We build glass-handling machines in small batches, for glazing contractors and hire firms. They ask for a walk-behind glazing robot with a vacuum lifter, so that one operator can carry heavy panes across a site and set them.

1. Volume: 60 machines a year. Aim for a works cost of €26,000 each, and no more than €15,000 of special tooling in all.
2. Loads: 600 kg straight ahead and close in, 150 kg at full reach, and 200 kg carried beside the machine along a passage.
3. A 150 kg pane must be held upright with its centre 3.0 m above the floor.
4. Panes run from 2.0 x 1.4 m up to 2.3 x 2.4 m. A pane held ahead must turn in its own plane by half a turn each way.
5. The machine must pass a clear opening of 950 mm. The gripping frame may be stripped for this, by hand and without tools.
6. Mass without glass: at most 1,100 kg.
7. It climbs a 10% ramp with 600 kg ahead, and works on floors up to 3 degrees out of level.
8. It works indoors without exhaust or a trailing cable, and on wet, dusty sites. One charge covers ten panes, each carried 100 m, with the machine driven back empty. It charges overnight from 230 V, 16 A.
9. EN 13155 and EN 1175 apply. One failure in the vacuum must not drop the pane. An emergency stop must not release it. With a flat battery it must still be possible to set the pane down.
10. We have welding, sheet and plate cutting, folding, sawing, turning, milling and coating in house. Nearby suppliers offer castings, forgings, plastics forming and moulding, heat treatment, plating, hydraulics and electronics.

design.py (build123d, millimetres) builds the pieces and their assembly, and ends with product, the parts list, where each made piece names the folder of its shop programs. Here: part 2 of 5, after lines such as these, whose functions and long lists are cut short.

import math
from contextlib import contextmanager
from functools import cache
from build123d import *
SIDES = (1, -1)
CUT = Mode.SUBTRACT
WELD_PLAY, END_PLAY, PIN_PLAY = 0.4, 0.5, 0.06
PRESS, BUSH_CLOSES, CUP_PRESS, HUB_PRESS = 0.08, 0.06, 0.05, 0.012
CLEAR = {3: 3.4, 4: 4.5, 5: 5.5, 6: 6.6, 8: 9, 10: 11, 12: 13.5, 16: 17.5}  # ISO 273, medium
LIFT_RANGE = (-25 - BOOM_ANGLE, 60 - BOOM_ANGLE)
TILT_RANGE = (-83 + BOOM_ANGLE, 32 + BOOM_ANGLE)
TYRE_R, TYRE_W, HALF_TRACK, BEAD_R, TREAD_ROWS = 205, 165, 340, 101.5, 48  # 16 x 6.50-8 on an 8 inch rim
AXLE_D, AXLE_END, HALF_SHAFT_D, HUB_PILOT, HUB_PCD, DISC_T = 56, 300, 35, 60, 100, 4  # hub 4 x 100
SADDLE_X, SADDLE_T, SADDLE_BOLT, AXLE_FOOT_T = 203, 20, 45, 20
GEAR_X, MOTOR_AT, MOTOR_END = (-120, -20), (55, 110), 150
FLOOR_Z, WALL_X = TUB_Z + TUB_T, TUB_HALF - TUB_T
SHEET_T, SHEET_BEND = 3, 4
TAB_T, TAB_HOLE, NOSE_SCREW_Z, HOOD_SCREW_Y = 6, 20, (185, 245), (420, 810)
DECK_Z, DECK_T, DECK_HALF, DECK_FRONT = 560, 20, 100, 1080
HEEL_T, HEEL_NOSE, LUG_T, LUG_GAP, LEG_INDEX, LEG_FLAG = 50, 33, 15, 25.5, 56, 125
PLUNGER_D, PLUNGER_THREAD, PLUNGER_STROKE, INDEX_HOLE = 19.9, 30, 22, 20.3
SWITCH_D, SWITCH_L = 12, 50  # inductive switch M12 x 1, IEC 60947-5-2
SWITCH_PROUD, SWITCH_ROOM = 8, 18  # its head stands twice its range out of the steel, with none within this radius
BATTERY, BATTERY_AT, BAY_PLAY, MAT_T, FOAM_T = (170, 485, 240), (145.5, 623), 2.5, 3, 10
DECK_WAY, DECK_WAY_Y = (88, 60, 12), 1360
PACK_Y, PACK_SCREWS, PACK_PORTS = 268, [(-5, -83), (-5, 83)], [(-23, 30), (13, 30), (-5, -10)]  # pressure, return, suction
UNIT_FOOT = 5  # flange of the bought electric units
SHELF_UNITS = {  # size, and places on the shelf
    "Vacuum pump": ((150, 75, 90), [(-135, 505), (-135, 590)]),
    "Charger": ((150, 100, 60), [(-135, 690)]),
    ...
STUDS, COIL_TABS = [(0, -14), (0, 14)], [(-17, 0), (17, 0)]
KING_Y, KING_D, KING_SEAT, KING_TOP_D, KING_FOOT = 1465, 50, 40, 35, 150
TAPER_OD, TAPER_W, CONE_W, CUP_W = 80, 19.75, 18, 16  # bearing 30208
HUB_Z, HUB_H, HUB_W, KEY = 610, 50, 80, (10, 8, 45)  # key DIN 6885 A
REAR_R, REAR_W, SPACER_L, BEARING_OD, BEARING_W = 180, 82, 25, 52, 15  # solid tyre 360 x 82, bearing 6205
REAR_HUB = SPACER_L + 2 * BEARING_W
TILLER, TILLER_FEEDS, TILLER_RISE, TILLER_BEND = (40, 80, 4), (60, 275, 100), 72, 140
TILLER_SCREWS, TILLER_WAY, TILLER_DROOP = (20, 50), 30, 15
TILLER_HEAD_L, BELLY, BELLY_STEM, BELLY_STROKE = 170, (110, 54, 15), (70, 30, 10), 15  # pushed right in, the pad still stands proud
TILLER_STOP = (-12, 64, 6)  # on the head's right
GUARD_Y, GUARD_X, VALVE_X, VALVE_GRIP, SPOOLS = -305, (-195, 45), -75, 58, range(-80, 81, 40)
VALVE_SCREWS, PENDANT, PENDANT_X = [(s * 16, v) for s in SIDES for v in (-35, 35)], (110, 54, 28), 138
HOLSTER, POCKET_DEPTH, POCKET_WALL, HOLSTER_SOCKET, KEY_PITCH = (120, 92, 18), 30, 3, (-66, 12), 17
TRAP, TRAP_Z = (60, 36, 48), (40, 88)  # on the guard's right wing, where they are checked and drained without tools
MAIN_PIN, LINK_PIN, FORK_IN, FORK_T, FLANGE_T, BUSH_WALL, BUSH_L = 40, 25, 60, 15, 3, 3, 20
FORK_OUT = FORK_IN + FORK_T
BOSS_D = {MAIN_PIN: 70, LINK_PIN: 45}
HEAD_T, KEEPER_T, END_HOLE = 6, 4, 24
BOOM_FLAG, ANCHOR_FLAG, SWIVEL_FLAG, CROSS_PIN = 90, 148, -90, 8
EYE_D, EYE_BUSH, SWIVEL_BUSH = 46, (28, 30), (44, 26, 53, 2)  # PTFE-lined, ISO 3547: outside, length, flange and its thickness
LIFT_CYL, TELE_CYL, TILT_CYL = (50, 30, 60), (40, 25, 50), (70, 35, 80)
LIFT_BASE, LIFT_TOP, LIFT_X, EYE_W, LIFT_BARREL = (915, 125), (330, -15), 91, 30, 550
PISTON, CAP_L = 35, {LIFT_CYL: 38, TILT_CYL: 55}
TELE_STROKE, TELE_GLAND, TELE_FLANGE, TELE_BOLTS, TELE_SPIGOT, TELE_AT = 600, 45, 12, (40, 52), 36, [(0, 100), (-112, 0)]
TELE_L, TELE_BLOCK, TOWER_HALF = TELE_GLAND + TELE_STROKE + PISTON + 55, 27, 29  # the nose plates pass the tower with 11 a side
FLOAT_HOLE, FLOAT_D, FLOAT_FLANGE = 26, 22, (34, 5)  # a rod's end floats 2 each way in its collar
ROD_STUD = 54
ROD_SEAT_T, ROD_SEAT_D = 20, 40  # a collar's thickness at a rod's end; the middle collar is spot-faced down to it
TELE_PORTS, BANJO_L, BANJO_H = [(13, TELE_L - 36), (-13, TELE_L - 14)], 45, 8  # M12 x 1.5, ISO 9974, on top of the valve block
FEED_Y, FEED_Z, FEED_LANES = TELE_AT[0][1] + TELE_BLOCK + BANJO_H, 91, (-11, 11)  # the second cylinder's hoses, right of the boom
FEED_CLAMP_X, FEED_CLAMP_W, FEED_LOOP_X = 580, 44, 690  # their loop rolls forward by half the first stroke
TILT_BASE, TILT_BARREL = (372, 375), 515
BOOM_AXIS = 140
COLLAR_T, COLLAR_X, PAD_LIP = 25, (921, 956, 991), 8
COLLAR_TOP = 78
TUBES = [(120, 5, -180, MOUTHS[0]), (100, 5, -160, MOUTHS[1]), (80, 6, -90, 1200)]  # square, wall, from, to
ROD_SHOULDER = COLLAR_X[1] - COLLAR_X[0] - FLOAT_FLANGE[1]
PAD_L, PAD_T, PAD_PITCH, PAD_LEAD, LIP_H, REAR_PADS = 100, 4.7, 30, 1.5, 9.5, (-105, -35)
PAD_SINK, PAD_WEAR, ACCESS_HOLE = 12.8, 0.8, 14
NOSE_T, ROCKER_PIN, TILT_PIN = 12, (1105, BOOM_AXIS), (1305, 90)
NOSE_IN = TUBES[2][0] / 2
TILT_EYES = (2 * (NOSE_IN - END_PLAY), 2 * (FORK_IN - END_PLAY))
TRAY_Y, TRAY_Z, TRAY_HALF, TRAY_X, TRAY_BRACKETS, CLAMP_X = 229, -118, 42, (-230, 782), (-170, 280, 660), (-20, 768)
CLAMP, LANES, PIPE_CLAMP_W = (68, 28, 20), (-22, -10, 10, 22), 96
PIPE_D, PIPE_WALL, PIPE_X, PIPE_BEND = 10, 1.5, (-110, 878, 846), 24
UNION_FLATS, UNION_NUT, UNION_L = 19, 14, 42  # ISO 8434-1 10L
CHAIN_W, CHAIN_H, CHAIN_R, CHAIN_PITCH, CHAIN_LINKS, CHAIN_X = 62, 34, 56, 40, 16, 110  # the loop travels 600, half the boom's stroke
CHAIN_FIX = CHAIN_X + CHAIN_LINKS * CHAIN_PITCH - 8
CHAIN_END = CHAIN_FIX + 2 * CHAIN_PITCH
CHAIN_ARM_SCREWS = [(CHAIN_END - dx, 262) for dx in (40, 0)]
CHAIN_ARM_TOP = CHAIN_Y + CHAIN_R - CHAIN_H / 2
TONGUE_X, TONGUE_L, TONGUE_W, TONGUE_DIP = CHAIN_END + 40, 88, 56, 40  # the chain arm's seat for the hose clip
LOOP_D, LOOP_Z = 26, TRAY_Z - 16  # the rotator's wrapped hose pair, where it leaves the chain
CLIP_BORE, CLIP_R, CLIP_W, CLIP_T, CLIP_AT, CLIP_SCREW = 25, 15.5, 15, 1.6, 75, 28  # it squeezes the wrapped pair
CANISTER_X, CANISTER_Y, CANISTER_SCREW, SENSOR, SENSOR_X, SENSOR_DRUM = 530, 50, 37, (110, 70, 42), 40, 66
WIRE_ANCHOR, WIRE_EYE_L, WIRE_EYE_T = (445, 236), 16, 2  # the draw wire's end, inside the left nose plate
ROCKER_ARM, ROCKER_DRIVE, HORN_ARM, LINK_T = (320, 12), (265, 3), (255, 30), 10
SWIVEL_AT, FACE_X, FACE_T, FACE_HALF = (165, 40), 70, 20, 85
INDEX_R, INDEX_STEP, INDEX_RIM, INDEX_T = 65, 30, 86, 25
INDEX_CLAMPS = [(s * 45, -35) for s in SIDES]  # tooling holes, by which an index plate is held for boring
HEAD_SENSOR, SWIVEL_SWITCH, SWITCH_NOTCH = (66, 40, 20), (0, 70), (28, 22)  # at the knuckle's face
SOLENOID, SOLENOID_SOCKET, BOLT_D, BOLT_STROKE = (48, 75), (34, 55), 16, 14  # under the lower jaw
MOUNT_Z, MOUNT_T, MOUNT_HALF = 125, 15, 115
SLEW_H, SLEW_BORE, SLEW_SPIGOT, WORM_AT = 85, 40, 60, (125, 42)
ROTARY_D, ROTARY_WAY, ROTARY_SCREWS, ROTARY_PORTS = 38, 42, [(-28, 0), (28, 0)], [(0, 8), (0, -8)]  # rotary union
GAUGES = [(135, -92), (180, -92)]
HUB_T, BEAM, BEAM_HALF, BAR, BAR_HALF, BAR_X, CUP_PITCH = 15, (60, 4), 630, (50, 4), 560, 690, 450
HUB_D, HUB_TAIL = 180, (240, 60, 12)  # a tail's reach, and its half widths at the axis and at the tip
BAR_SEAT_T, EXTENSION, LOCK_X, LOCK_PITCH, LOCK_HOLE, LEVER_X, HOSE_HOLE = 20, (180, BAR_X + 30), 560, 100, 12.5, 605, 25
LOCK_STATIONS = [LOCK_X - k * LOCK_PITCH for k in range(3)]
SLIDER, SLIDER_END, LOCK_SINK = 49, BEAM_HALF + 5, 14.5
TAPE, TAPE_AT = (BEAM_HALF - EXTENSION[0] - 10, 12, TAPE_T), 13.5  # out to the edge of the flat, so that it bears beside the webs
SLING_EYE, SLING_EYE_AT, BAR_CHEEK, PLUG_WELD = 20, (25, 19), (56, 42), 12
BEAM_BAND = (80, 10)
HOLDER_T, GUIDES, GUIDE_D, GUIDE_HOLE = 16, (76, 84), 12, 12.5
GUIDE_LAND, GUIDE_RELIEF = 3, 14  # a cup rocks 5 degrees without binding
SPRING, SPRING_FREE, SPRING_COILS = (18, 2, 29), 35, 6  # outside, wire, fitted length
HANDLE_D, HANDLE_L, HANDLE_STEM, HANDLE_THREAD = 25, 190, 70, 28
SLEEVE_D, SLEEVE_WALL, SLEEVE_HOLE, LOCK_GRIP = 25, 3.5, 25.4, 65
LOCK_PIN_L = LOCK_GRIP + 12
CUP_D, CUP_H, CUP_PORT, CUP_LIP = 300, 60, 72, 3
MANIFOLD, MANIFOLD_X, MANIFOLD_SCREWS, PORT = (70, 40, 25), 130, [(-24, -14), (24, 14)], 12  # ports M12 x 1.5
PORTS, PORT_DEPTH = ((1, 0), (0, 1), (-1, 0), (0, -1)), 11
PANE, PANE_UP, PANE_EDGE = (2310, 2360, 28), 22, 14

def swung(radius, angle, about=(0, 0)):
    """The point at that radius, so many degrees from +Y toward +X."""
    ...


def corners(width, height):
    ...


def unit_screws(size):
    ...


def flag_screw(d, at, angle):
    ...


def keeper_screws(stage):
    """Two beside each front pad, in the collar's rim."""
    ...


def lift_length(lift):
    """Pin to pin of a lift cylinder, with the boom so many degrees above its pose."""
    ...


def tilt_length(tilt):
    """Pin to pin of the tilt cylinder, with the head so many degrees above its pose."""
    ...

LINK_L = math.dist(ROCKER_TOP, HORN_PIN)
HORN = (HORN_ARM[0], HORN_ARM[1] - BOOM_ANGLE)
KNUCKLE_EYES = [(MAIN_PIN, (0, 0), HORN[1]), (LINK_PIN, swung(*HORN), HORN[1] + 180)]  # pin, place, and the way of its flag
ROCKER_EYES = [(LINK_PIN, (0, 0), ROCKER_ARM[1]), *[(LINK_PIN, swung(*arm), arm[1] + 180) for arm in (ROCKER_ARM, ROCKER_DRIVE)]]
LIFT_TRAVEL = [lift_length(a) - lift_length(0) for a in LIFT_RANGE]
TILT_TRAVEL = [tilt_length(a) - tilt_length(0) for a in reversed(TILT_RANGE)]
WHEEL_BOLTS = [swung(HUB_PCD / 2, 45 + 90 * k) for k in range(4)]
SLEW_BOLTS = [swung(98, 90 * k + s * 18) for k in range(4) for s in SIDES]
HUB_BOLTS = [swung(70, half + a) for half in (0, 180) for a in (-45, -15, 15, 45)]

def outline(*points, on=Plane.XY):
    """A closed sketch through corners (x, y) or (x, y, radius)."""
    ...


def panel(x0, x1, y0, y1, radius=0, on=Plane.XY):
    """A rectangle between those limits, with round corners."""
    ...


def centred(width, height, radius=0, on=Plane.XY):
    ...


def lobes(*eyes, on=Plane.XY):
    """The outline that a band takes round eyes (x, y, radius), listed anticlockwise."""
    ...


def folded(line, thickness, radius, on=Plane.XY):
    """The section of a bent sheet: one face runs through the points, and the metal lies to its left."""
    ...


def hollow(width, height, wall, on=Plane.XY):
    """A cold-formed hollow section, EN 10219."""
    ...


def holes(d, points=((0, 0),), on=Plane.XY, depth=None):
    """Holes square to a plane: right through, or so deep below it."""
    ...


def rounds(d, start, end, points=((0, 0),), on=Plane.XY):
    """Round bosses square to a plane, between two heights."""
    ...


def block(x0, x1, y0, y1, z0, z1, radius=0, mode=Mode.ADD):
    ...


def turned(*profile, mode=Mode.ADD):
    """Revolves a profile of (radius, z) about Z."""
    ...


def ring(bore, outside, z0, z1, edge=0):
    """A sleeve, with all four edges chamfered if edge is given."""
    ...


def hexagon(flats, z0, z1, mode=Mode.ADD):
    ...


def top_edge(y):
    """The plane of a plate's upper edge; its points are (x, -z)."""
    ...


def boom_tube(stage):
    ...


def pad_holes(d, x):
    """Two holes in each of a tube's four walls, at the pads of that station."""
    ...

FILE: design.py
def make_outer_boom():
    with BuildPart() as part:
        boom_tube(0)
        pad_holes(ACCESS_HOLE, REAR_PADS[0])  # the driver reaches the rear pads through these
    return part.part


def make_middle_boom():
    with BuildPart() as part:
        boom_tube(1)
        pad_holes(5, REAR_PADS[0])
        pad_holes(ACCESS_HOLE, REAR_PADS[1])
    return part.part


def make_inner_boom():
    with BuildPart() as part:
        boom_tube(2)
        pad_holes(5, REAR_PADS[1])
        holes(BOSS_D[LINK_PIN] + 1, [(ROCKER_PIN[0], 0)])
    return part.part


def wear_pad(stage):
    size, wall = TUBES[stage + 1][:2]
    with BuildPart() as part:
        extrude(centred(PAD_L, size - 4 * wall, 4), PAD_T)
        with Locations(*[(s * PAD_PITCH / 2, 0, PAD_T) for s in SIDES]):
            CounterSinkHole(CLEAR[5] / 2, PAD_SINK / 2, counter_sink_angle=90)
    return part.part


def make_outer_pad():
    return wear_pad(0)


def make_inner_pad():
    return wear_pad(1)


def front_pad(stage):
    size, wall = TUBES[stage][:2]
    with BuildPart() as part:
        extrude(outline((-PAD_L, 0), (-PAD_LEAD, 0), (0, PAD_LEAD), (0, LIP_H), (-PAD_LIP, LIP_H), (-PAD_LIP, PAD_T), (-PAD_L, PAD_T), on=Plane.XZ),
                size / 2 - 2 * wall, both=True)
    return part.part


def make_outer_front_pad():
    return front_pad(0)


def make_inner_front_pad():
    return front_pad(1)


def pad_keeper(stage):
    outside, window = TUBES[stage][0] + 30, TUBES[stage + 1][0] + 6
    with BuildPart() as part:
        extrude(centred(outside, outside, 22), KEEPER_T)
        extrude(centred(window, window, 6), KEEPER_T, mode=CUT)
        holes(CLEAR[6], keeper_screws(stage))
    return part.part


def make_outer_pad_keeper():
    return pad_keeper(0)


def make_inner_pad_keeper():
    return pad_keeper(1)


def make_float_bush():
    """Two meet nose to nose on a rod's stud, so that the nut clamps them and not the collar."""
    bore, r, flange, end = 8.1, FLOAT_D / 2, FLOAT_FLANGE[0] / 2, -(ROD_SEAT_T + END_PLAY) / 2
    with BuildPart() as part:
        turned((bore, end), (r - 0.5, end), (r, end + 0.5), (r, 0), (flange, 0), (flange, FLOAT_FLANGE[1]), (bore, FLOAT_FLANGE[1]))
    return part.part


def tube_window(size, wall, depth):
    """Slips over a square tube, and rests on its top for welding."""
    block(-(size + WELD_PLAY) / 2, (size + WELD_PLAY) / 2, -size / 2 - WELD_PLAY, size / 2, 0, depth, 2 * wall - 1, CUT)


def collar(stage, thickness, *edge):
    size, wall = TUBES[stage][:2]
    with BuildPart() as part:
        extrude(outline(*edge), thickness)
        tube_window(size, wall, thickness)
        if stage < 2:
            x, y = TELE_AT[stage]
            holes(TELE_SPIGOT + 0.4, [(x, y)])
            holes(8, [(x + u, y + v) for u, v in corners(*TELE_BOLTS)])
            holes(6, keeper_screws(stage), Plane.XY.offset(thickness), 15)
        if stage > 0:
            holes(FLOAT_HOLE, [TELE_AT[stage - 1]])
        if stage == 1:
            holes(ROD_SEAT_D, [TELE_AT[0]], Plane.XY.offset(thickness), thickness - ROD_SEAT_T)
    return part.part


def make_outer_collar():
    t, top = TOWER_HALF, COLLAR_TOP
    return collar(0, COLLAR_T, (-75, -75, 22), (75, -75, 22), (75, top, 22), (t, top, 8), (t, 138, 8), (-t, 138, 8), (-t, top, 8), (-75, top, 22))


def make_middle_collar():
    t, top = TOWER_HALF, COLLAR_TOP
    tip = TELE_AT[1][0] - t
    return collar(1, COLLAR_T, (-55, -top, 22), (65, -65, 22), (65, top, 22), (t, top, 8), (t, 126, 26), (-t, 126, 26), (-t, top, 8),
                  (-65, top, 22), (-95, 35, 15), (tip, 35, 8), (tip, -35, 8), (-95, -35, 15))


def make_inner_collar():
    return collar(2, ROD_SEAT_T, (-50, -55, 20), (55, -55, 15), (55, 55, 3), (-52, 55, 3), (-56, 40, 6), (-138, 20, 16), (-138, -20, 16))


def make_boom_cheek():
    with BuildPart() as part:
        extrude(lobes((0, 0, 55), (*LIFT_TOP, 42), (550, 110, 20), (-50, 110, 20)), FORK_T)
        holes(MAIN_PIN)
        holes(8, [flag_screw(MAIN_PIN, (0, 0), BOOM_FLAG)])
        holes(BOSS_D[LINK_PIN] + WELD_PLAY, [LIFT_TOP])
    return part.part


def make_nose_plate():
    root = COLLAR_X[2] + ROD_SEAT_T
    with BuildPart() as part:
        extrude(outline((root, 104), (1180, 104, 60), (1285, 55), (1335, 120), (1085, 303, 60), (480, 303, 60), (390, 395),
                        (344, 365), (417, 222, 60), (root, 222, 12)), NOSE_T)
        rounds(96, 0, NOSE_T, [TILT_PIN])
        rounds(72, 0, NOSE_T, [TILT_BASE])
        holes(BOSS_D[MAIN_PIN] + WELD_PLAY, [TILT_PIN])
        holes(BOSS_D[LINK_PIN] + WELD_PLAY, [ROCKER_PIN])
        holes(LINK_PIN, [TILT_BASE])
        holes(8, [flag_screw(LINK_PIN, TILT_BASE, ANCHOR_FLAG)])
        holes(6, [*CHAIN_ARM_SCREWS, WIRE_ANCHOR])
    return part.part


def make_chain_tray():
    line = [(-TRAY_HALF - SHEET_T, 24), (-TRAY_HALF - SHEET_T, 0), (TRAY_HALF + SHEET_T, 0), (TRAY_HALF + SHEET_T, 24)]
    with BuildPart() as part:
        extrude(folded(line, SHEET_T, SHEET_BEND, Plane.YZ.offset(TRAY_X[0])), TRAY_X[1] - TRAY_X[0])
        holes(CLEAR[6], [(x, 0) for x in CLAMP_X])
        holes(CLEAR[5], [(CHAIN_FIX, s * 16) for s in SIDES])
    return part.part


def make_tray_bracket():
    side, top = TUBES[0][0] / 2, TRAY_Y - BOOM_AXIS
    with BuildPart() as part:
        extrude(outline((side, 5), (side + 10, 5, 4), (side + 10, top - 16, 4), (155, top - 12, 4), (155, top), (side, top, 4)), TAB_T)
    return part.part


def make_hose_bracket():
    side, top = -TUBES[0][0] / 2, FEED_Y - CLAMP[1]
    with BuildPart() as part:
        extrude(folded([(side, 10), (side, top), (-FEED_Z - FEED_CLAMP_W / 2, top)], SHEET_T, SHEET_BEND), 20, both=True)
        holes(CLEAR[6], [(-FEED_Z, 0)], top_edge(top), SHEET_T)
    return part.part


def make_boom_pipe():
    rear, bend, end = PIPE_X
    with BuildPart() as part:  # hydraulic tube 10 x 1.5, EN 10305-4
        with BuildLine():
            Line((rear, 0), (bend, 0))
            JernArc((bend, 0), (1, 0), PIPE_BEND, 180)
            Line((bend, 2 * PIPE_BEND), (end, 2 * PIPE_BEND))
        with BuildSketch(Plane.YZ.offset(rear)):
            Circle(PIPE_D / 2)
            Circle(PIPE_D / 2 - PIPE_WALL, mode=CUT)
        sweep()
    return part.part


def make_chain_arm():
    """Carries the chain's moving end, and on its tongue the clip of the rotator's hoses. X along the boom, Y to the left, Z up."""
    side, edge, top = NOSE_IN + NOSE_T, 34 - TRAY_Z, CHAIN_ARM_TOP
    knee, seat = (TONGUE_X, top), Plane(Pos(TONGUE_X, -LOOP_Z, top) * Rot(0, TONGUE_DIP, 0))
    with BuildPart() as part:
        extrude(folded([(edge, top), (side, top), (side, 248)], SHEET_T, SHEET_BEND, Plane.YZ.offset(CHAIN_END - 60)), 95)
        extrude(folded([swung(TONGUE_L, 90 + TONGUE_DIP, knee), knee, (CHAIN_END, top)], SHEET_T, SHEET_BEND, Plane.XZ.offset(-edge)), TONGUE_W)
        holes(CLEAR[6], [(CLIP_AT, -CLIP_SCREW)], seat, SHEET_T)
        holes(CLEAR[6], CHAIN_ARM_SCREWS, Plane.XZ)
        holes(CLEAR[5], [(CHAIN_END, -TRAY_Z + s * 16) for s in SIDES])
    return part.part


def make_sensor_seat():
    with BuildPart() as part:
        extrude(centred(SENSOR[0] + 6, SENSOR[1], 4), TAB_T)
        holes(5, unit_screws(SENSOR))
    return part.part


def make_canister_bracket():
    height = BOOM_AXIS - TUBES[0][0] / 2 - CANISTER_Y
    with BuildPart() as part:
        extrude(folded([(-50, height), (-50, 0), (50, 0), (50, height)], SHEET_T, SHEET_BEND, Plane.YZ), 45, both=True)
        holes(CLEAR[5], [(0, s * CANISTER_SCREW) for s in SIDES])
    return part.part


# ---------------------------------------------------------------- head

def make_rocker():
    top, drive = swung(*ROCKER_ARM), swung(*ROCKER_DRIVE)
    with BuildPart() as part:
        extrude(lobes((0, 0, 34), (*top, 28), (*drive, 30)), FORK_T)
        holes(LINK_PIN, [(0, 0), top, drive])
        holes(8, [flag_screw(*eye) for eye in ROCKER_EYES])
    return part.part


def make_link_plate():
    with BuildPart() as part:
        rounds(66, 0, LINK_T, [(0, 0), (LINK_L, 0)])
        extrude(panel(0, LINK_L, -20, 20), LINK_T)
        fillet([e for e in part.edges().filter_by(Axis.Z) if abs(e.center().Y) > 1], 30)
        holes(BOSS_D[LINK_PIN] + WELD_PLAY, [(0, 0), (LINK_L, 0)])
    return part.part


def make_knuckle_cheek():
    horn = swung(*HORN)
    low, high = SWIVEL_AT[1] - FACE_HALF, SWIVEL_AT[1] + FACE_HALF
    with BuildPart() as part:
        extrude(lobes((0, 0, -low), (*horn, 25)), FORK_T)
        extrude(outline((0, low), (FACE_X, low), (FACE_X, high), (40, 190)), FORK_T)
        holes(MAIN_PIN)
        holes(LINK_PIN, [horn])
        holes(8, [flag_screw(*eye) for eye in KNUCKLE_EYES])
    return part.part


def make_knuckle_face():
    with BuildPart() as part:
        extrude(centred(2 * FORK_OUT, 2 * FACE_HALF, 3), FACE_T)
        holes(SWITCH_D, [SWIVEL_SWITCH])
        holes(5, [(u, -v) for u, v in unit_screws(HEAD_SENSOR)], Plane.XY.offset(12), 12)
    return part.part


def make_index_plate():
    """X toward the pane, Y forward, about the swivel pin."""
    back = FACE_X + FACE_T - SWIVEL_AT[0]
    with BuildPart() as part:
        rounds(2 * INDEX_RIM, 0, INDEX_T)
        split(bisect_by=Plane.XZ, keep=Keep.BOTTOM)
        extrude(outline((-66, back), (66, back), (INDEX_RIM, 0), (-INDEX_RIM, 0)), INDEX_T)
        block(-SWITCH_NOTCH[0] / 2, SWITCH_NOTCH[0] / 2, back - 10, back + SWITCH_NOTCH[1], 0, INDEX_T, 8, CUT)  # clears the switch
        holes(SWIVEL_BUSH[0])
        holes(INDEX_HOLE, [swung(INDEX_R, a) for a in range(-90, 91, INDEX_STEP)])
        holes(CLEAR[6], INDEX_CLAMPS)
    return part.part


def make_fork_jaw():
    half = SWIVEL_AT[0] - FACE_X - FACE_T  # its flanks stop on the knuckle at a quarter turn
    tail = half - SWITCH_PROUD - 2  # head forward, it is 2 from the switch
    flank = [(-tail, 9, 4), (-30, 37, 28), (55, half, 20), (MOUNT_Z, half)]
    with BuildPart() as part:
        extrude(outline(*flank, *[(x, -y, *radius) for x, y, *radius in flank[::-1]]), FORK_T)
        holes(MAIN_PIN)
        holes(8, [flag_screw(MAIN_PIN, (0, 0), SWIVEL_FLAG)])
        holes(PLUNGER_THREAD, [(INDEX_R, 0)])
    return part.part


def make_rotator_plate():
    h = MOUNT_HALF
    with BuildPart() as part:
        extrude(outline((-h, -h, 40), (203, -h, 18), (203, -70, 18), (h, -70, 10), (h, h, 20), (-h, h, 40)), MOUNT_T)
        holes(ROTARY_WAY)
        holes(5, ROTARY_SCREWS)
        holes(CLEAR[12], SLEW_BOLTS)
        holes(10, GAUGES)
    return part.part


# ---------------------------------------------------------------- yoke

def make_hub_plate():
    reach, root, tip = HUB_TAIL
    with BuildPart() as part:
        rounds(HUB_D, 0, HUB_T)
        # two tapered tails, welded all round, back the crossbeam where it is bent most
        extrude(outline((-reach, -tip, 8), (0, -root), (reach, -tip, 8), (reach, tip, 8), (0, root), (-reach, tip, 8)), HUB_T)
        holes(SLEW_SPIGOT + 0.4)
        holes(CLEAR[12], HUB_BOLTS)
    return part.part


def make_crossbeam():
    size, wall = BEAM
    with BuildPart() as part:
        extrude(hollow(size, size, wall, Plane.YZ), BEAM_HALF, both=True)
        holes(HOSE_HOLE)  # the vacuum lines come through the hub
        holes(LOCK_HOLE, [(s * LOCK_X, 0) for s in SIDES], Plane.XZ)
        holes(CLEAR[10], [(s * LEVER_X, 0) for s in SIDES], depth=size)
        holes(4, [(s * MANIFOLD_X + u, v) for s in SIDES for u, v in MANIFOLD_SCREWS], Plane.XY.offset(size / 2), 6)
    return part.part


def make_beam_band():
    (size, wall), (outside, width) = BEAM, BEAM_BAND
    with BuildPart() as part:
        extrude(centred(outside, outside, 16), width)
        tube_window(size, wall, width)
    return part.part


def make_extension():
    size, wall = BAR
    with BuildPart() as part:
        extrude(hollow(size, size, wall, Plane.YZ.offset(EXTENSION[0])), EXTENSION[1] - EXTENSION[0])
        with BuildSketch(Plane.YZ.offset(EXTENSION[0])):
            Rectangle(2 * size, 2 * size)
            Rectangle(SLIDER, SLIDER, mode=CUT)
        extrude(amount=SLIDER_END - EXTENSION[0], mode=CUT)
        with Locations(*[Plane((x, s * SLIDER / 2, 0), z_dir=(0, s, 0)) for x in LOCK_STATIONS for s in SIDES]):
            CounterSinkHole(LOCK_HOLE / 2, LOCK_SINK / 2, 2 * wall, 90)
        holes(SLEEVE_HOLE, [(BAR_X, 0)])
    return part.part


def make_bar_seat():
    with BuildPart() as part:
        extrude(centred(62, 190, 8), BAR_SEAT_T)
        holes(20)
    return part.part


def make_bar_gusset():
    with BuildPart() as part:
        extrude(outline((0, 0), (68, 0), (52, 42, 55), (0, 42)), TAB_T)
        holes(SLING_EYE, [SLING_EYE_AT])  # takes a safety sling's 1 t shackle, EN 13889
    return part.part


def make_bar_cheek():
    width, height = BAR_CHEEK
    with BuildPart() as part:  # stands on the seat, and is plug-welded to the cup bar's outer face
        extrude(outline((-width / 2, 0), (width / 2, 0), (width / 2, height, 6), (-width / 2, height, 6)), TAB_T)
        holes(PLUG_WELD, [(0, height / 2)])
    return part.part


def make_cup_bar():
    size, wall = BAR
    with BuildPart() as part:
        extrude(hollow(size, size, wall, Plane.XZ), BAR_HALF, both=True)
        holes(SLEEVE_HOLE, [(0, k * CUP_PITCH) for k in (-1, 0, 1)])
    return part.part


def make_crush_sleeve():
    with BuildPart() as part:  # carries a cup bolt's load through the hollow bar
        ring(SLEEVE_D - 2 * SLEEVE_WALL, SLEEVE_D, -BAR[0] / 2, BAR[0] / 2)
    return part.part

def make_cup_holder():
    r, relief = GUIDE_HOLE / 2, GUIDE_RELIEF / 2
    with BuildPart() as guide:
        turned((0, 0), (r, 0), (r, GUIDE_LAND), (relief, GUIDE_LAND + 0.6 * (relief - r)), (relief, HOLDER_T), (0, HOLDER_T))
    with BuildPart() as part:
        extrude(centred(GUIDES[0] + 32, GUIDES[1] + 32, 14), HOLDER_T)
        holes(16)
        with Locations(*corners(*GUIDES)):
            add(guide.part, mode=CUT)
    return part.part


def make_cup_spring():
    outside, wire, length = SPRING
    with BuildPart() as part:
        ring(outside - 2 * wire, outside, 0, length)
    return part.part


def make_handle():
    """A guide handle, whose M16 stem holds the top cup."""
    r, tip = HANDLE_D / 2, -HANDLE_STEM
    with BuildPart() as part:
        turned((0, tip), (6.5, tip), (8, tip + 1.5), (8, 0), (r, 0), (r, HANDLE_L - 1), (r - 1, HANDLE_L), (0, HANDLE_L))
        holes(8, [(0, 30)], Plane.YZ)  # for a tommy bar
    return part.part


def make_manifold():
    length, width, height = MANIFOLD
    with BuildPart() as part:
        extrude(centred(length, width), height)
        for plane, half in ((Plane.YZ, length / 2), (Plane.XZ, width / 2)):
            holes(PORT - 1.5, [(0, height / 2)], plane)
            holes(PORT, [(0, height / 2)], plane.offset(half), PORT_DEPTH)
            holes(PORT, [(0, height / 2)], plane.offset(PORT_DEPTH - half), PORT_DEPTH)
        holes(CLEAR[4], MANIFOLD_SCREWS)
    return part.part


# ---------------------------------------------------------------- bought: running gear

def make_transaxle():
    seat = FLOOR_Z + SADDLE_T - TYRE_R
    with BuildPart() as part:
        rounds(AXLE_D, -AXLE_END, AXLE_END, on=Plane.YZ)
        extrude(lobes((0, 0, 80), (*MOTOR_AT, 72), on=Plane.YZ.offset(GEAR_X[0])), GEAR_X[1] - GEAR_X[0])
        for s in SIDES:
            block(s * SADDLE_X - 14, s * SADDLE_X + 14, -60, 60, seat, seat + AXLE_FOOT_T, 5)
        holes(CLEAR[12], corners(2 * SADDLE_X, 2 * SADDLE_BOLT))
        holes(HALF_SHAFT_D + 0.1, on=Plane.YZ)
    return part.part


def make_drive_motor():
    with BuildPart() as part:
        rounds(140, GEAR_X[1], MOTOR_END, [MOTOR_AT], Plane.YZ)
        block(30, 110, MOTOR_AT[0] - 5, MOTOR_AT[0] + 45, MOTOR_AT[1] + 40, MOTOR_AT[1] + 85, 5)  # terminal box
    return part.part


def make_drive_brake():
    with BuildPart() as part:
        rounds(110, MOTOR_END, MOTOR_END + 36, [MOTOR_AT], Plane.YZ)
    return part.part


def make_half_shaft():
    """Z outward, from the face that the wheel bears on."""
    neck = AXLE_END - HALF_TRACK + END_PLAY
    with BuildPart() as part:
        rounds(HALF_SHAFT_D, 2 - HALF_TRACK, neck)
        rounds(50, neck, -16)
        rounds(130, -16, 0)
        rounds(HUB_PILOT - 0.1, 0, 14)
        holes(12, WHEEL_BOLTS)
    return part.part


def tyre(radius, width, shoulder, bead):
    half = width / 2
    turned((BEAD_R, -bead), (BEAD_R + 12, -bead), (BEAD_R + 32, -half, 25), (radius, -half, shoulder), (radius, half, shoulder),
           (BEAD_R + 32, half, 25), (BEAD_R + 12, bead), (BEAD_R, bead))


def rim_band(bead):
    r, lip, well = BEAD_R, bead + 3, BEAD_R - 14
    turned((r, -bead), (r + 10, -bead), (r + 10, -lip), (r - 3, -lip, 4), (r - 3, 16 - bead), (well, 26 - bead), (well, bead - 26),
           (r - 3, bead - 16), (r - 3, lip, 4), (r + 10, lip), (r + 10, bead), (r, bead))


def make_front_tyre():
    base, lanes = TYRE_R - 8, [(-84, -53), (-48, -19), (-14, 14), (19, 48), (53, 84)]
    with BuildPart() as part:  # turf tread: five staggered lanes of blocks
        tyre(TYRE_R, TYRE_W, 38, 68)
        for (_, z0), (z1, _) in zip(lanes, lanes[1:]):
            turned((base, z0), (TYRE_R + 1, z0), (TYRE_R + 1, z1), (base, z1), mode=CUT)
        for lane, (z0, z1) in enumerate(lanes):
            depth = 14 if lane in (0, 4) else 7
            with Locations((0, 0, (z0 + z1) / 2)), PolarLocations(TYRE_R, TREAD_ROWS, (lane % 2 + 0.5) * 180 / TREAD_ROWS):
                Box(2 * depth, 9, z1 - z0 + 2, mode=CUT)
    return part.part


def make_front_rim():
    with BuildPart() as part:
        rim_band(68)
        ring(HUB_PILOT, 2 * BEAD_R - 10, 0, DISC_T)
        holes(CLEAR[12], WHEEL_BOLTS)
    return part.part


def make_rear_tyre():
    with BuildPart() as part:
        tyre(REAR_R, REAR_W, 28, 31)
        for z in (-21, -7, 7, 21):  # ribbed tread
            turned((REAR_R - 6, z - 2), (REAR_R + 1, z - 2), (REAR_R + 1, z + 2), (REAR_R - 6, z + 2), mode=CUT)
    return part.part


def make_rear_rim():
    half = REAR_HUB / 2
    with BuildPart() as part:
        rim_band(31)
        ring(50, 2 * BEAD_R - 10, -DISC_T / 2, DISC_T / 2)
        ring(46, 62, -half, half)
        holes(BEARING_OD - HUB_PRESS, on=Plane.XY.offset(half), depth=BEARING_W)
        holes(BEARING_OD - HUB_PRESS, on=Plane.XY.offset(BEARING_W - half), depth=BEARING_W)
        holes(16, [swung(58, 72 * k) for k in range(5)])
    return part.part


def plain_ring(bore, outside, height):
    with BuildPart() as part:
        ring(bore, outside, 0, height)
    return part.part


def make_bearing_cone():
    with BuildPart() as part:  # with its rollers
        turned((KING_SEAT / 2, 0), (29, 0), (37.45, TAPER_W - CUP_W), (33.9, CONE_W), (KING_SEAT / 2, CONE_W))
    return part.part


def make_bearing_cup():
    with BuildPart() as part:
        turned((37.5, TAPER_W - CUP_W), (TAPER_OD / 2, TAPER_W - CUP_W), (TAPER_OD / 2, TAPER_W), (33.5, TAPER_W))
    return part.part


def make_locknut():
    with BuildPart() as part:
        ring(KING_SEAT, 58, 0, 9)
        with PolarLocations(29, 4):
            Box(5, 6, 20, mode=CUT)
    return part.part


def make_key():
    with BuildPart() as part:
        with BuildSketch():
            SlotOverall(KEY[2], KEY[0], rotation=90)
        extrude(amount=KEY[1])
    return part.part


def drooped(shape):
    return Pos(8, 0, 0) * Rot(0, TILLER_DROOP, 0) * shape


def make_tiller_head():
    """X to the rear from the tiller's end, Z up."""
    (height, width, wall), (stem_w, stem_h, guide), (x, y, z) = TILLER, BELLY_STEM, TILLER_STOP
    with BuildPart() as head:
        extrude(outline((0, -42), (80, -62, 30), (TILLER_HEAD_L, -62, 22), (TILLER_HEAD_L, 62, 22), (80, 62, 30), (0, 42)), 27, both=True)
        fillet([e for e in head.edges() if abs(e.center().Z) > 26 and e.center().X > 1], 10)
        for s in SIDES:  # loop handles
            with BuildLine() as loop:
                FilletPolyline((30, s * 25), (70, s * 165), (150, s * 165), (150, s * 45), radius=32)
            with BuildSketch(Plane(loop.wire() @ 0, z_dir=loop.wire() % 0)):
                Circle(13)
            sweep()
        extrude(centred(stem_w + 0.4, stem_h + 0.4, 4, Plane.YZ.offset(TILLER_HEAD_L)), -guide, mode=CUT)
        extrude(centred(stem_w + 4.4, stem_h + 4.4, 4, Plane.YZ.offset(TILLER_HEAD_L - guide)), -BELLY_STROKE - 20, mode=CUT)
    with BuildPart() as part:
        add(drooped(head.part))
        extrude(centred(width, height, 2 * wall, Plane.YZ), 20)
        block(x - 22, 18, y - 22, y + 22, -30, z, 12)  # pod of the stop button
        block(1, 16, 30, y, -12, z)
        extrude(centred(width - 2 * wall - 0.4, height - 2 * wall - 0.2, 4, Plane.YZ), -65)
        holes(8, [(-x, 0) for x in TILLER_SCREWS], Plane.XY.offset(height / 2), 22)
    return part.part


def make_throttle():
    with BuildPart() as switches:  # butterfly
        block(115, 162, -30, 30, 27, 42, 12)
        for s in SIDES:
            extrude(lobes((142, s * 25, 12), (142, s * 75, 24), on=Plane.XY.offset(27)), 12)
    with BuildPart() as part:
        add(drooped(switches.part))
    return part.part


def make_belly_switch():
    """The head's whole end: a body meets it 29 before the housing."""
    (width, height, thick), (stem_w, stem_h, guide) = BELLY, BELLY_STEM
    with BuildPart() as pad:
        extrude(centred(width, height, 16, Plane.YZ.offset(TILLER_HEAD_L + BELLY_STROKE)), thick)
        fillet(pad.edges().group_by(Axis.X)[-1], 9)
        extrude(centred(stem_w, stem_h, 4, Plane.YZ.offset(TILLER_HEAD_L - guide)), guide + BELLY_STROKE)
        extrude(centred(stem_w + 4, stem_h + 4, 4, Plane.YZ.offset(TILLER_HEAD_L - guide)), -20)
    with BuildPart() as part:
        add(drooped(pad.part))
    return part.part


def mushroom(d):
    with BuildPart() as part:  # the head of an emergency stop
        turned((0, 0), (11, 0), (11, 10), (d / 2, 10), (d / 2, 24, 7), (0, 24))
    return part.part


def make_switch_key():
    with BuildPart() as key:  # under the head, with its tag
        rounds(20, -33, -27, [(40, 0)])
        block(28, 52, -1.5, 1.5, -62, -33)
        block(31, 49, -2.5, 2.5, -105, -62, 2)
    with BuildPart() as part:
        add(drooped(key.part))
    return part.part


def make_plunger_body():
    with BuildPart() as part:
        rounds(PLUNGER_THREAD, -LUG_T, 0)
        hexagon(32, 0, 10)
        rounds(26, 10, 56)
        holes(PLUNGER_D + 0.06, on=Plane.XY.offset(20 + PLUNGER_STROKE), depth=70)
        holes(10.1)
    return part.part


def make_plunger_pin():
    r, tip = PLUNGER_D / 2, -LUG_T - PLUNGER_STROKE + 1
    with BuildPart() as part:
        turned((0, tip), (r - 1, tip), (r, tip + 1), (r, 20), (5, 20), (5, 56), (9, 56), (9, 66), (16, 70), (16, 80, 4), (0, 80))
    return part.part


def make_solenoid_body():
    (d, length), (reach, height) = SOLENOID, SOLENOID_SOCKET
    with BuildPart() as part:
        rounds(PLUNGER_THREAD, -FORK_T, 0)
        hexagon(41, 0, 12)
        rounds(d, 12, length)
        rounds(12, -reach, 0, [(0, height)], Plane.YZ)  # keyed socket
        holes(BOLT_D + 0.1, on=Plane.XY.offset(20), depth=20 + FORK_T)
        holes(22.2, on=Plane.XY.offset(50 + BOLT_STROKE), depth=30 + BOLT_STROKE)
    return part.part


def make_solenoid_bolt():
    """Its spring holds it in the lower index plate, where it stands free while the plunger bears the load."""
    r, tip = BOLT_D / 2, -FORK_T - BOLT_STROKE
    with BuildPart() as part:
        turned((0, tip), (r - 1, tip), (r, tip + 1), (r, 20), (11, 20), (11, 50), (0, 50))
    return part.part


# ---------------------------------------------------------------- bought: hydraulics

def barrel(cylinder, length, stroke, eye_width):
    """A welded barrel along Z from its base pin, which lies along X."""
    (bore, rod, outside), cap = cylinder, CAP_L[cylinder]
    turned((0, 28), (28, 28), (outside / 2, cap), (outside / 2, length), (0, length))
    block(-eye_width / 2, eye_width / 2, -18, 18, 0, 28)
    rounds(EYE_D, -eye_width / 2, eye_width / 2, on=Plane.YZ)
    holes(EYE_BUSH[0], on=Plane.YZ)
    holes(bore, on=Plane.XY.offset(cap + PISTON + stroke), depth=PISTON + stroke)
    holes(rod + 0.1, on=Plane.XY.offset(length), depth=100)


def piston_rod(cylinder, closed, eye_width):
    """Rod and piston, down Z from the rod's pin; closed is the cylinder's shortest length."""
    (bore, rod, _), cap = cylinder, CAP_L[cylinder]
    with BuildPart() as part:
        rounds(bore - 0.1, cap - closed, cap + PISTON - closed)
        rounds(rod - 0.02, cap - closed, 0)
        rounds(EYE_D, -eye_width / 2, eye_width / 2, on=Plane.YZ)
        holes(EYE_BUSH[0], on=Plane.YZ)
    return part.part


def make_swivel_bush():
    outside, length, flange, thick = SWIVEL_BUSH
    with BuildPart() as part:
        ring(MAIN_PIN, outside + CUP_PRESS, thick - length, 0)
        ring(MAIN_PIN, flange, 0, thick)
    return part.part


def make_pipe_union():
    """Z outward from the pipe's end: nut, body, and the hose's ferrule."""
    with BuildPart() as part:
        hexagon(UNION_FLATS, -UNION_NUT, 1)
        rounds(16, 1, 5)
        hexagon(17, 5, 12)
        rounds(15, 12, UNION_L)
        holes(PIPE_D, depth=UNION_NUT)
        holes(5)
    return part.part


def make_banjo():
    """On its port's face, with the hose's ferrule along X."""
    with BuildPart() as part:
        rounds(PORT, -10, 0)
        rounds(19, 0, 2 * BANJO_H)
        hexagon(17, 2 * BANJO_H, 2 * BANJO_H + 6)
        rounds(15, 0, BANJO_L, [(0, BANJO_H)], Plane.YZ)
        holes(6, on=Plane.XY.offset(12), depth=22)
        holes(5, [(0, BANJO_H)], Plane.YZ.offset(BANJO_L), BANJO_L)
    return part.part


def make_lift_barrel():
    with BuildPart() as part:
        block(-22, 22, 20, 70, 130, 220, 3)  # counterbalance valve with pressure sensor
        barrel(LIFT_CYL, LIFT_BARREL, LIFT_TRAVEL[1] - LIFT_TRAVEL[0], EYE_W)
    return part.part


def make_lift_rod():
    return piston_rod(LIFT_CYL, lift_length(LIFT_RANGE[0]), EYE_W)


def make_tilt_barrel():
    with BuildPart() as part:
        block(-28, 28, 20, 88, 405, 495, 5)  # holding valve for both sides, since a pane overhead pushes the rod; both hoses end here
        block(-12, 12, 25, 64, 60, 85, 3)
        rounds(12, 85, 405, [(0, 54)])  # pipe to the cap side
        barrel(TILT_CYL, TILT_BARREL, TILT_TRAVEL[1] - TILT_TRAVEL[0], TILT_EYES[0])
    return part.part


def make_tilt_rod():
    return piston_rod(TILT_CYL, tilt_length(TILT_RANGE[1]), TILT_EYES[1])


def make_telescope_barrel():
    """Along Z, from the face of its front flange. Each line has a port in the block's top."""
    (bore, rod, outside), half = TELE_CYL, TELE_BLOCK
    end = -TELE_GLAND - TELE_STROKE - PISTON
    with BuildPart() as part:
        rounds(outside, end - 5, 0)
        block(-half, half, -half, half, -TELE_L, end - 5, 4)  # holding valve
        holes(PORT, TELE_PORTS, top_edge(half), PORT_DEPTH + 2)
        extrude(centred(2 * TOWER_HALF, 70, 8), -TELE_FLANGE)
        rounds(TELE_SPIGOT, 0, 12)
        holes(CLEAR[8], corners(*TELE_BOLTS), depth=TELE_FLANGE)
        holes(bore, on=Plane.XY.offset(-TELE_GLAND), depth=TELE_STROKE + PISTON)
        holes(rod + 0.1, on=Plane.XY.offset(12), depth=100)
    return part.part


def make_telescope_rod():
    bore, rod, _ = TELE_CYL
    piston = -TELE_GLAND - TELE_STROKE
    with BuildPart() as part:
        rounds(bore - 0.1, piston - PISTON, piston)
        rounds(rod, piston, ROD_SHOULDER)
        rounds(16, ROD_SHOULDER, ROD_SHOULDER + ROD_STUD)
    return part.part


def make_power_pack():
    with BuildPart() as part:  # pump block with relief valve and return filter
        block(-40, 30, -96, 96, 0, 8, 6)
        block(-40, 30, -65, 65, 8, 170)
        rounds(24, 170, 192, PACK_PORTS)  # dry-break couplings: the hoses fold back, and the shelf lifts off the batteries
        holes(CLEAR[8], PACK_SCREWS)
        rounds(125, -220, -40, [(0, 95)], Plane.YZ)  # motor
        block(-170, -110, -25, 25, 145, 195, 8)  # start solenoid
        extrude(panel(-98, 98, 2, 198, 22, Plane.YZ.offset(30)), 192)  # tank
        rounds(42, 198, 220, [(110, 40)])  # filler
    return part.part


def make_valve_bank():
    with BuildPart() as part:
        block(VALVE_X - 103, VALVE_X + 103, -48, 48, 3, VALVE_GRIP, 5)
        block(-26, 26, -45, 45, 0, 3, 4)  # mounting pad
        rounds(34, VALVE_GRIP, 115, [(VALVE_X + pitch, 0) for pitch in SPOOLS])  # coils
        for x in (VALVE_X + pitch for pitch in SPOOLS[1:]):  # hand levers; the unloader has none
            rounds(8, 48, 190, [(x, -45)], top_edge(0))
            rounds(18, 190, 215, [(x, -45)], top_edge(0))
        holes(CLEAR[8], VALVE_SCREWS)
    return part.part


def make_hand_pump():
    """In the bank's inlet section. It feeds the spools behind the unloader's check valve, so the levers work with no power at all."""
    x, z = VALVE_X + SPOOLS[0], 38
    with BuildPart() as part:
        rounds(32, 48, 86, [(x, -z)], top_edge(0))
        block(x - 11, x + 11, 86, 110, z - 14, z + 22, 4)
        rounds(16, z, 122, [(x, 99)])  # telescopic lever, pushed in
    return part.part


def make_slewing_housing():
    x, z = WORM_AT
    with BuildPart() as part:
        turned((ROTARY_WAY / 2, 0), (112, 0), (112, 72, 8), (80, 72), (80, 25), (ROTARY_WAY / 2, 25))
        rounds(70, -65, 75, [(x, -z)], top_edge(0))  # worm
        rounds(36, x, x + 80, [(-5, z - 10)], Plane.YZ)  # brake valve
        holes(12, SLEW_BOLTS, Plane.XY.offset(22), 22)
    return part.part


def make_slewing_ring():
    with BuildPart() as part:
        turned((SLEW_BORE / 2, 25.1), (79.95, 25.1), (79.95, 73), (90, 73), (90, SLEW_H), (SLEW_SPIGOT / 2, SLEW_H),
               (SLEW_SPIGOT / 2, SLEW_H + 5), (SLEW_SPIGOT / 2 - 1, SLEW_H + 6), (SLEW_BORE / 2, SLEW_H + 6))
        holes(12, HUB_BOLTS, Plane.XY.offset(SLEW_H), 22)
    return part.part


def make_rotator_motor():
    x, z = WORM_AT
    with BuildPart() as part:
        rounds(60, 75, 140, [(x, -z)], top_edge(0))
        rounds(17, 140, 180, [(x, -z + s * 16) for s in SIDES], top_edge(0))  # hose ferrules
    return part.part


def make_rotator_encoder():
    x, z = WORM_AT
    with BuildPart() as part:  # on the worm's free end
        rounds(40, -100, -65, [(x, -z)], top_edge(0))
        rounds(12, -112, -100, [(x, -z)], top_edge(0))  # keyed socket
    return part.part


def make_rotary_body():
    """Z toward the pane, from the back of the rotator plate."""
    with BuildPart() as part:
        rounds(ROTARY_D, -18, 60)
        rounds(70, -UNIT_FOOT, 0)
        rounds(14, -30, -18, ROTARY_PORTS)
        holes(24.1, on=Plane.XY.offset(60), depth=50)
        holes(CLEAR[5], ROTARY_SCREWS)
    return part.part


def make_rotary_stem():
    with BuildPart() as part:  # a tolerance ring on its head grips the slewing ring's bore
        rounds(24, 10.1, 61)
        rounds(SLEW_BORE + CUP_PRESS, 61, 81)
        chamfer(part.edges().sort_by(Axis.Z)[-1], 1)
        rounds(14, 81, 93, ROTARY_PORTS)
    return part.part


def clamp_half(width, lanes, gap):
    _, height, thick = CLAMP
    with BuildPart() as part:
        extrude(panel(-width / 2, width / 2, gap, height), thick)
        holes(PIPE_D, [(x, 0) for x in lanes])
        holes(CLEAR[6], [(0, thick / 2)], Plane.XZ)
    return part.part


def make_hose_clip():
    """On its seat, with the hose along X."""
    with BuildPart() as part:
        rounds(2 * CLIP_R, -CLIP_W / 2, CLIP_W / 2, [(0, CLIP_R)], Plane.YZ)
        block(-CLIP_W / 2, CLIP_W / 2, -CLIP_SCREW - CLIP_W / 2, 0, 0, CLIP_T)
        holes(CLIP_BORE, [(0, CLIP_R)], Plane.YZ)
        holes(CLEAR[6], [(0, -CLIP_SCREW)])
    return part.part


def chain_run(y, links):
    """A straight run of chain from x = 0: side links, and crossbars above and below."""
    half, end = CHAIN_H / 2, links * CHAIN_PITCH
    for z in (-CHAIN_W / 2 + 1, CHAIN_W / 2 - 3):
        block(0, end, y - half + 4, y + half - 4, z, z + 2)
    with Locations(*[((k + 0.5) * CHAIN_PITCH, y) for k in range(links)]):
        with Locations(*[(0, 0, s * (CHAIN_W / 2 - 1.5)) for s in SIDES]):
            Box(CHAIN_PITCH - 6, CHAIN_H, 3)
        with Locations(*[(-5, s * (half - 1.5)) for s in SIDES]):
            Box(20, 3, CHAIN_W)
    block(end - 20, end, y - half, y - half + 3, -CHAIN_W / 2, CHAIN_W / 2)  # end bracket
    holes(CLEAR[5], [(end - 8, s * 16) for s in SIDES], Plane.XZ)


def make_chain_lower_run():
    with BuildPart() as part:
        for z in (-CHAIN_W / 2, CHAIN_W / 2 - 3):
            ring(2 * CHAIN_R - CHAIN_H, 2 * CHAIN_R + CHAIN_H, z, z + 3)
        split(bisect_by=Plane.YZ, keep=Keep.BOTTOM)
        with PolarLocations(CHAIN_R + CHAIN_H / 2 - 4, 5, 108, 180):
            Box(3, 22, CHAIN_W)
        chain_run(-CHAIN_R, CHAIN_LINKS)
    return part.part


def make_chain_upper_run():
    with BuildPart() as part:
        chain_run(CHAIN_R, CHAIN_LINKS + 2)
    return part.part


# ---------------------------------------------------------------- bought: electrics and vacuum

def make_battery():
    width, length, height = BATTERY
    with BuildPart() as part:  # terminals M8
        extrude(centred(width, length, 10), height)
        block(-width, width, -length, 55 - length / 2, height - 25, height, mode=CUT)
        rounds(20, height - 25, height - 10, [(s * 50, 27 - length / 2) for s in SIDES])
    return part.part


def unit_base(size, height=None):
    """The flange and the case of a small bought unit."""
    length, width, whole = size
    extrude(centred(length, width, 4), UNIT_FOOT)
    extrude(centred(length - 28, width, 6), height or whole)
    holes(CLEAR[5], unit_screws(size))


def make_vacuum_pump():
    size = SHELF_UNITS["Vacuum pump"][0]
    with BuildPart() as part:
        unit_base(size, 14)
        rounds(58, -60, 10, [(0, 40)], Plane.YZ)
        block(5, 60, -32, 32, 14, size[2], 10)
    return part.part


def make_charger():
    size = SHELF_UNITS["Charger"][0]
    with BuildPart() as part:
        unit_base(size)
        with Locations((0, 0, size[2])), GridLocations(12, 0, 9, 1):
            Box(7, size[1], 24, mode=CUT)
    return part.part


def make_valve_controller():
    size = SHELF_UNITS["Valve controller"][0]
    with BuildPart() as part:
        unit_base(size, size[2] - 14)
        block(-45, 45, -14, 14, 20, size[2], 4)  # keyed socket
    return part.part


def make_traction_controller():
    size = SHELF_UNITS["Traction controller"][0]
    with BuildPart() as part:
        unit_base(size, size[2] - 12)
        rounds(16, 40, size[2], [(-40, -65), (-15, -65), (10, -65), (-35, 60), (35, -20)])  # U, V, W, B+, B-
        block(-5, 45, 50, 75, 40, size[2], 4)  # keyed socket
    return part.part


def make_water_trap():
    with BuildPart() as part:
        unit_base(TRAP, 30)
        rounds(30, 30, TRAP[2])
    return part.part


def studded_unit(name, tabs):
    size = SHELF_UNITS[name][0]
    with BuildPart() as part:
        unit_base(size, size[2] - 10)
        rounds(12, 20, size[2], STUDS)
        rounds(7, 20, size[2], tabs)
    return part.part


def make_boom_sensor():
    with BuildPart() as part:
        unit_base(SENSOR, 20)
        rounds(SENSOR_DRUM, 20, SENSOR[2])
    return part.part


def make_wire_eye():
    with BuildPart() as part:
        extrude(lobes((0, 0, 6), (-WIRE_EYE_L, 0, 3)), WIRE_EYE_T)
        holes(CLEAR[6])
    return part.part


def make_head_sensor():
    with BuildPart() as part:
        unit_base(HEAD_SENSOR)
    return part.part


def make_proximity_switch():
    """From its sensing face up."""
    with BuildPart() as part:
        rounds(SWITCH_D, 0, SWITCH_L - 10)
        rounds(10, SWITCH_L - 10, SWITCH_L)  # keyed socket
    return part.part


def make_pendant():
    """X up. The outer keys work lift, telescope, tilt and rotator; the middle ones are grip, free the swivel, and slung."""
    length, width, thick = PENDANT
    rows = [-12 + k * KEY_PITCH for k in range(4)]
    with BuildPart() as part:
        extrude(centred(length, width, 8), thick)
        rounds(12, thick, thick + 3, [(x, s * KEY_PITCH) for x in rows for s in SIDES])
        rounds(10, thick, thick + 2, [(x, 0) for x in rows[1:]])
        for s in SIDES:  # the two release keys, sunk in opposite flanks
            flank = Plane((30, s * width / 2, thick / 2), z_dir=(0, s, 0))
            holes(18, on=flank, depth=5)
            rounds(12, -5, -2, on=flank)
    return part.part


def make_pendant_holster():
    """Its back holds the radio receiver with its safety relays, and charges the pendant."""
    (length, width, thick), back, wall, (end, height) = PENDANT, HOLSTER[2], POCKET_WALL, HOLSTER_SOCKET
    floor, half, top = -length / 2, width / 2 + 0.3, back + thick + 0.5
    with BuildPart() as part:
        unit_base(HOLSTER)
        block(floor - wall, floor + POCKET_DEPTH, -half - wall, half + wall, UNIT_FOOT, top + wall)
        block(floor, 0, -half, half, back, top, mode=CUT)
        rounds(12, end, floor - wall, [(0, height)], Plane.YZ)  # keyed socket
    return part.part


def make_stop_collar():
    with BuildPart() as part:
        extrude(centred(170, 110, 8), 2)
        turned((0, -30), (11, -30), (11, 0), (32, 0), (28, 36), (5, 36), (5, 45), (0, 45))
    return part.part


def make_stop_button():
    with BuildPart() as part:
        turned((5, 36), (11, 36), (11, 46), (20, 46), (20, 60, 7), (0, 60), (0, 50), (5, 50))
    return part.part


def make_isolator():
    with BuildPart() as part:
        turned((0, -30), (11, -30), (11, 0), (24, 0), (22, 12), (0, 12))
        block(-26, 26, -6, 6, 12, 32, 4)
    return part.part


def make_charging_inlet():
    with BuildPart() as part:
        turned((0, -30), (11, -30), (11, 0), (32, 0), (32, 6), (26, 6), (26, 18, 4), (0, 18))
    return part.part


def make_beacon():
    with BuildPart() as part:
        turned((0, -25), (11, -25), (11, 0), (32, 0), (32, 14), (29, 14), (27, 70, 18), (0, 70))
    return part.part


def make_reservoir():
    with BuildPart() as part:
        turned((4, 20), (8, 20), (8, 0), (44, 0, 20), (44, -235, 20), (0, -235), (0, -233), (42, -233, 18), (42, -2, 18), (4, -2))
    return part.part


def make_grip_valve():
    with BuildPart() as part:  # with check valve, filter, and a vacuum switch each for reservoir and cups
        block(-22, 22, -40, 40, 0, 36, 4)
        rounds(30, 36, 72, [(0, -20)])
        rounds(20, 36, 62, [(s * 11, 22) for s in SIDES])
        holes(16, on=Plane.XY.offset(16), depth=16)
    return part.part


def make_gauge():
    with BuildPart() as part:
        turned((0, -12), (5, -12), (5, 0), (11, 0), (11, 16), (20, 16), (20, 36, 2), (0, 36))
    return part.part


def make_fitting():
    with BuildPart() as part:
        rounds(PORT, -8, 0)
        hexagon(17, 0, 7)
        rounds(14, 7, 20)
        holes(6)
    return part.part


def make_cup_plate():
    with BuildPart() as part:
        turned((0, 14), (95, 14, 40), (122, 26), (122, 44), (0, 44))
        rounds(22, 0, 16, corners(*GUIDES))
        rounds(16, -22, 16, [(-CUP_PORT, 0)])  # quick coupling in the G1/4 port
        holes(6, [(-CUP_PORT, 0)])
        holes(10, corners(*GUIDES), Plane.XY.offset(20), 20)
    return part.part


def make_cup_seal():
    r = CUP_D / 2
    with BuildPart() as part:
        turned((122, 24), (136, 24, 5), (138, 32), (145, 34, 2), (145, 41, 2), (140, 42), (140, 46), (r, 49, 3),
               (r, CUP_H), (r - CUP_LIP, CUP_H), (112, 50), (112, 44), (122, 44))
    return part.part


def make_lock_pin():
    with BuildPart() as part:
        turned((0, -LOCK_PIN_L), (5, -LOCK_PIN_L), (6, 1 - LOCK_PIN_L), (6, 0), (11, 0), (9, 22), (15, 28), (15, 40, 5), (0, 40))
    return part.part


def make_slide_tape():
    with BuildPart() as part:
        extrude(centred(*TAPE[:2]), TAPE[2])
    return part.part


def make_clamp_lever():
    """From its tip up."""
    with BuildPart() as part:
        rounds(10, 0, 25)
        rounds(20, 25, 50)
        extrude(lobes((0, 0, 8), (-50, 60, 6), on=Plane.XY.offset(40)), 9)
    return part.part


def make_grip():
    bore = 0.97 * HANDLE_D / 2  # it is stretched on
    with BuildPart() as part:
        turned((bore, 0), (17, 0), (17, 94, 5), (0, 94), (0, 90), (bore, 90))
    return part.part


def make_deck_grommet():
    width, length, radius = DECK_WAY
    with BuildPart() as part:
        for grow, z0, z1, mode in ((3, 0, 2.5, Mode.ADD), (0, -DECK_T, 0, Mode.ADD), (1, -DECK_T - 2, -DECK_T, Mode.ADD), (-2.5, -30, 5, CUT)):
            extrude(centred(width + 2 * grow, length + 2 * grow, radius + grow, Plane.XY.offset(z0)), z1 - z0, mode=mode)
    return part.part


def make_earth_lug():
    with BuildPart() as part:  # toothed, so that it bites through the coat
        extrude(lobes((0, 0, 6), (16, 0, 3)), 1)
        holes(6.4)
    return part.part


def make_grease_nipple():
    with BuildPart() as part:  # DIN 71412 A
        turned((0, -5.5), (3, -5.5), (3, 4), (2.2, 6), (3.25, 8), (1.5, 10), (0, 10))
        hexagon(7, 0, 3)
    return part.part


def make_clinch_nut():
    with BuildPart() as part:
        turned((2.5, -0.9), (3.2, -0.9), (3.2, 0), (4.35, 0), (4.35, 2), (2.5, 2))
    return part.part


def grommet(hole, wall):
    r, bore = hole / 2, hole / 2 - 2.5
    with BuildPart() as part:
        turned((bore, -wall - 2), (r, -wall - 2), (r + 1, -wall), (r, -wall), (r, 0), (r + 3, 0), (r + 3, 2.5, 1.5), (bore, 2.5, 1.5))
    return part.part


def tube_plug(size, wall):
    with BuildPart() as part:
        extrude(centred(size, size, 2 * wall), 4)
        extrude(centred(size - 2 * wall + 0.08, size - 2 * wall + 0.08, wall), -14)
        extrude(centred(size - 2 * wall - 5, size - 2 * wall - 5, wall), -14, mode=CUT)
    return part.part


def make_canister():
    with BuildPart() as part:
        extrude(centred(60, 92, 6), -UNIT_FOOT)
        block(-30, 30, -12, 12, -12, 0)
        rounds(60, -150, 50, [(0, -38)], Plane.YZ)
        rounds(68, 50, 85, [(0, -38)], Plane.YZ)
        fillet(part.edges().group_by(Axis.X)[-1], 6)
        holes(CLEAR[5], [(0, s * CANISTER_SCREW) for s in SIDES])
    return part.part


def make_pane():
    with BuildPart() as part:
        extrude(centred(PANE[0] - 2 * PANE_EDGE, PANE[1] - 2 * PANE_EDGE), PANE[2])
    return part.part


def make_pane_edge():
    with BuildPart() as part:
        extrude(centred(*PANE[:2]), PANE[2])
        add(make_pane(), mode=CUT)
    return part.part
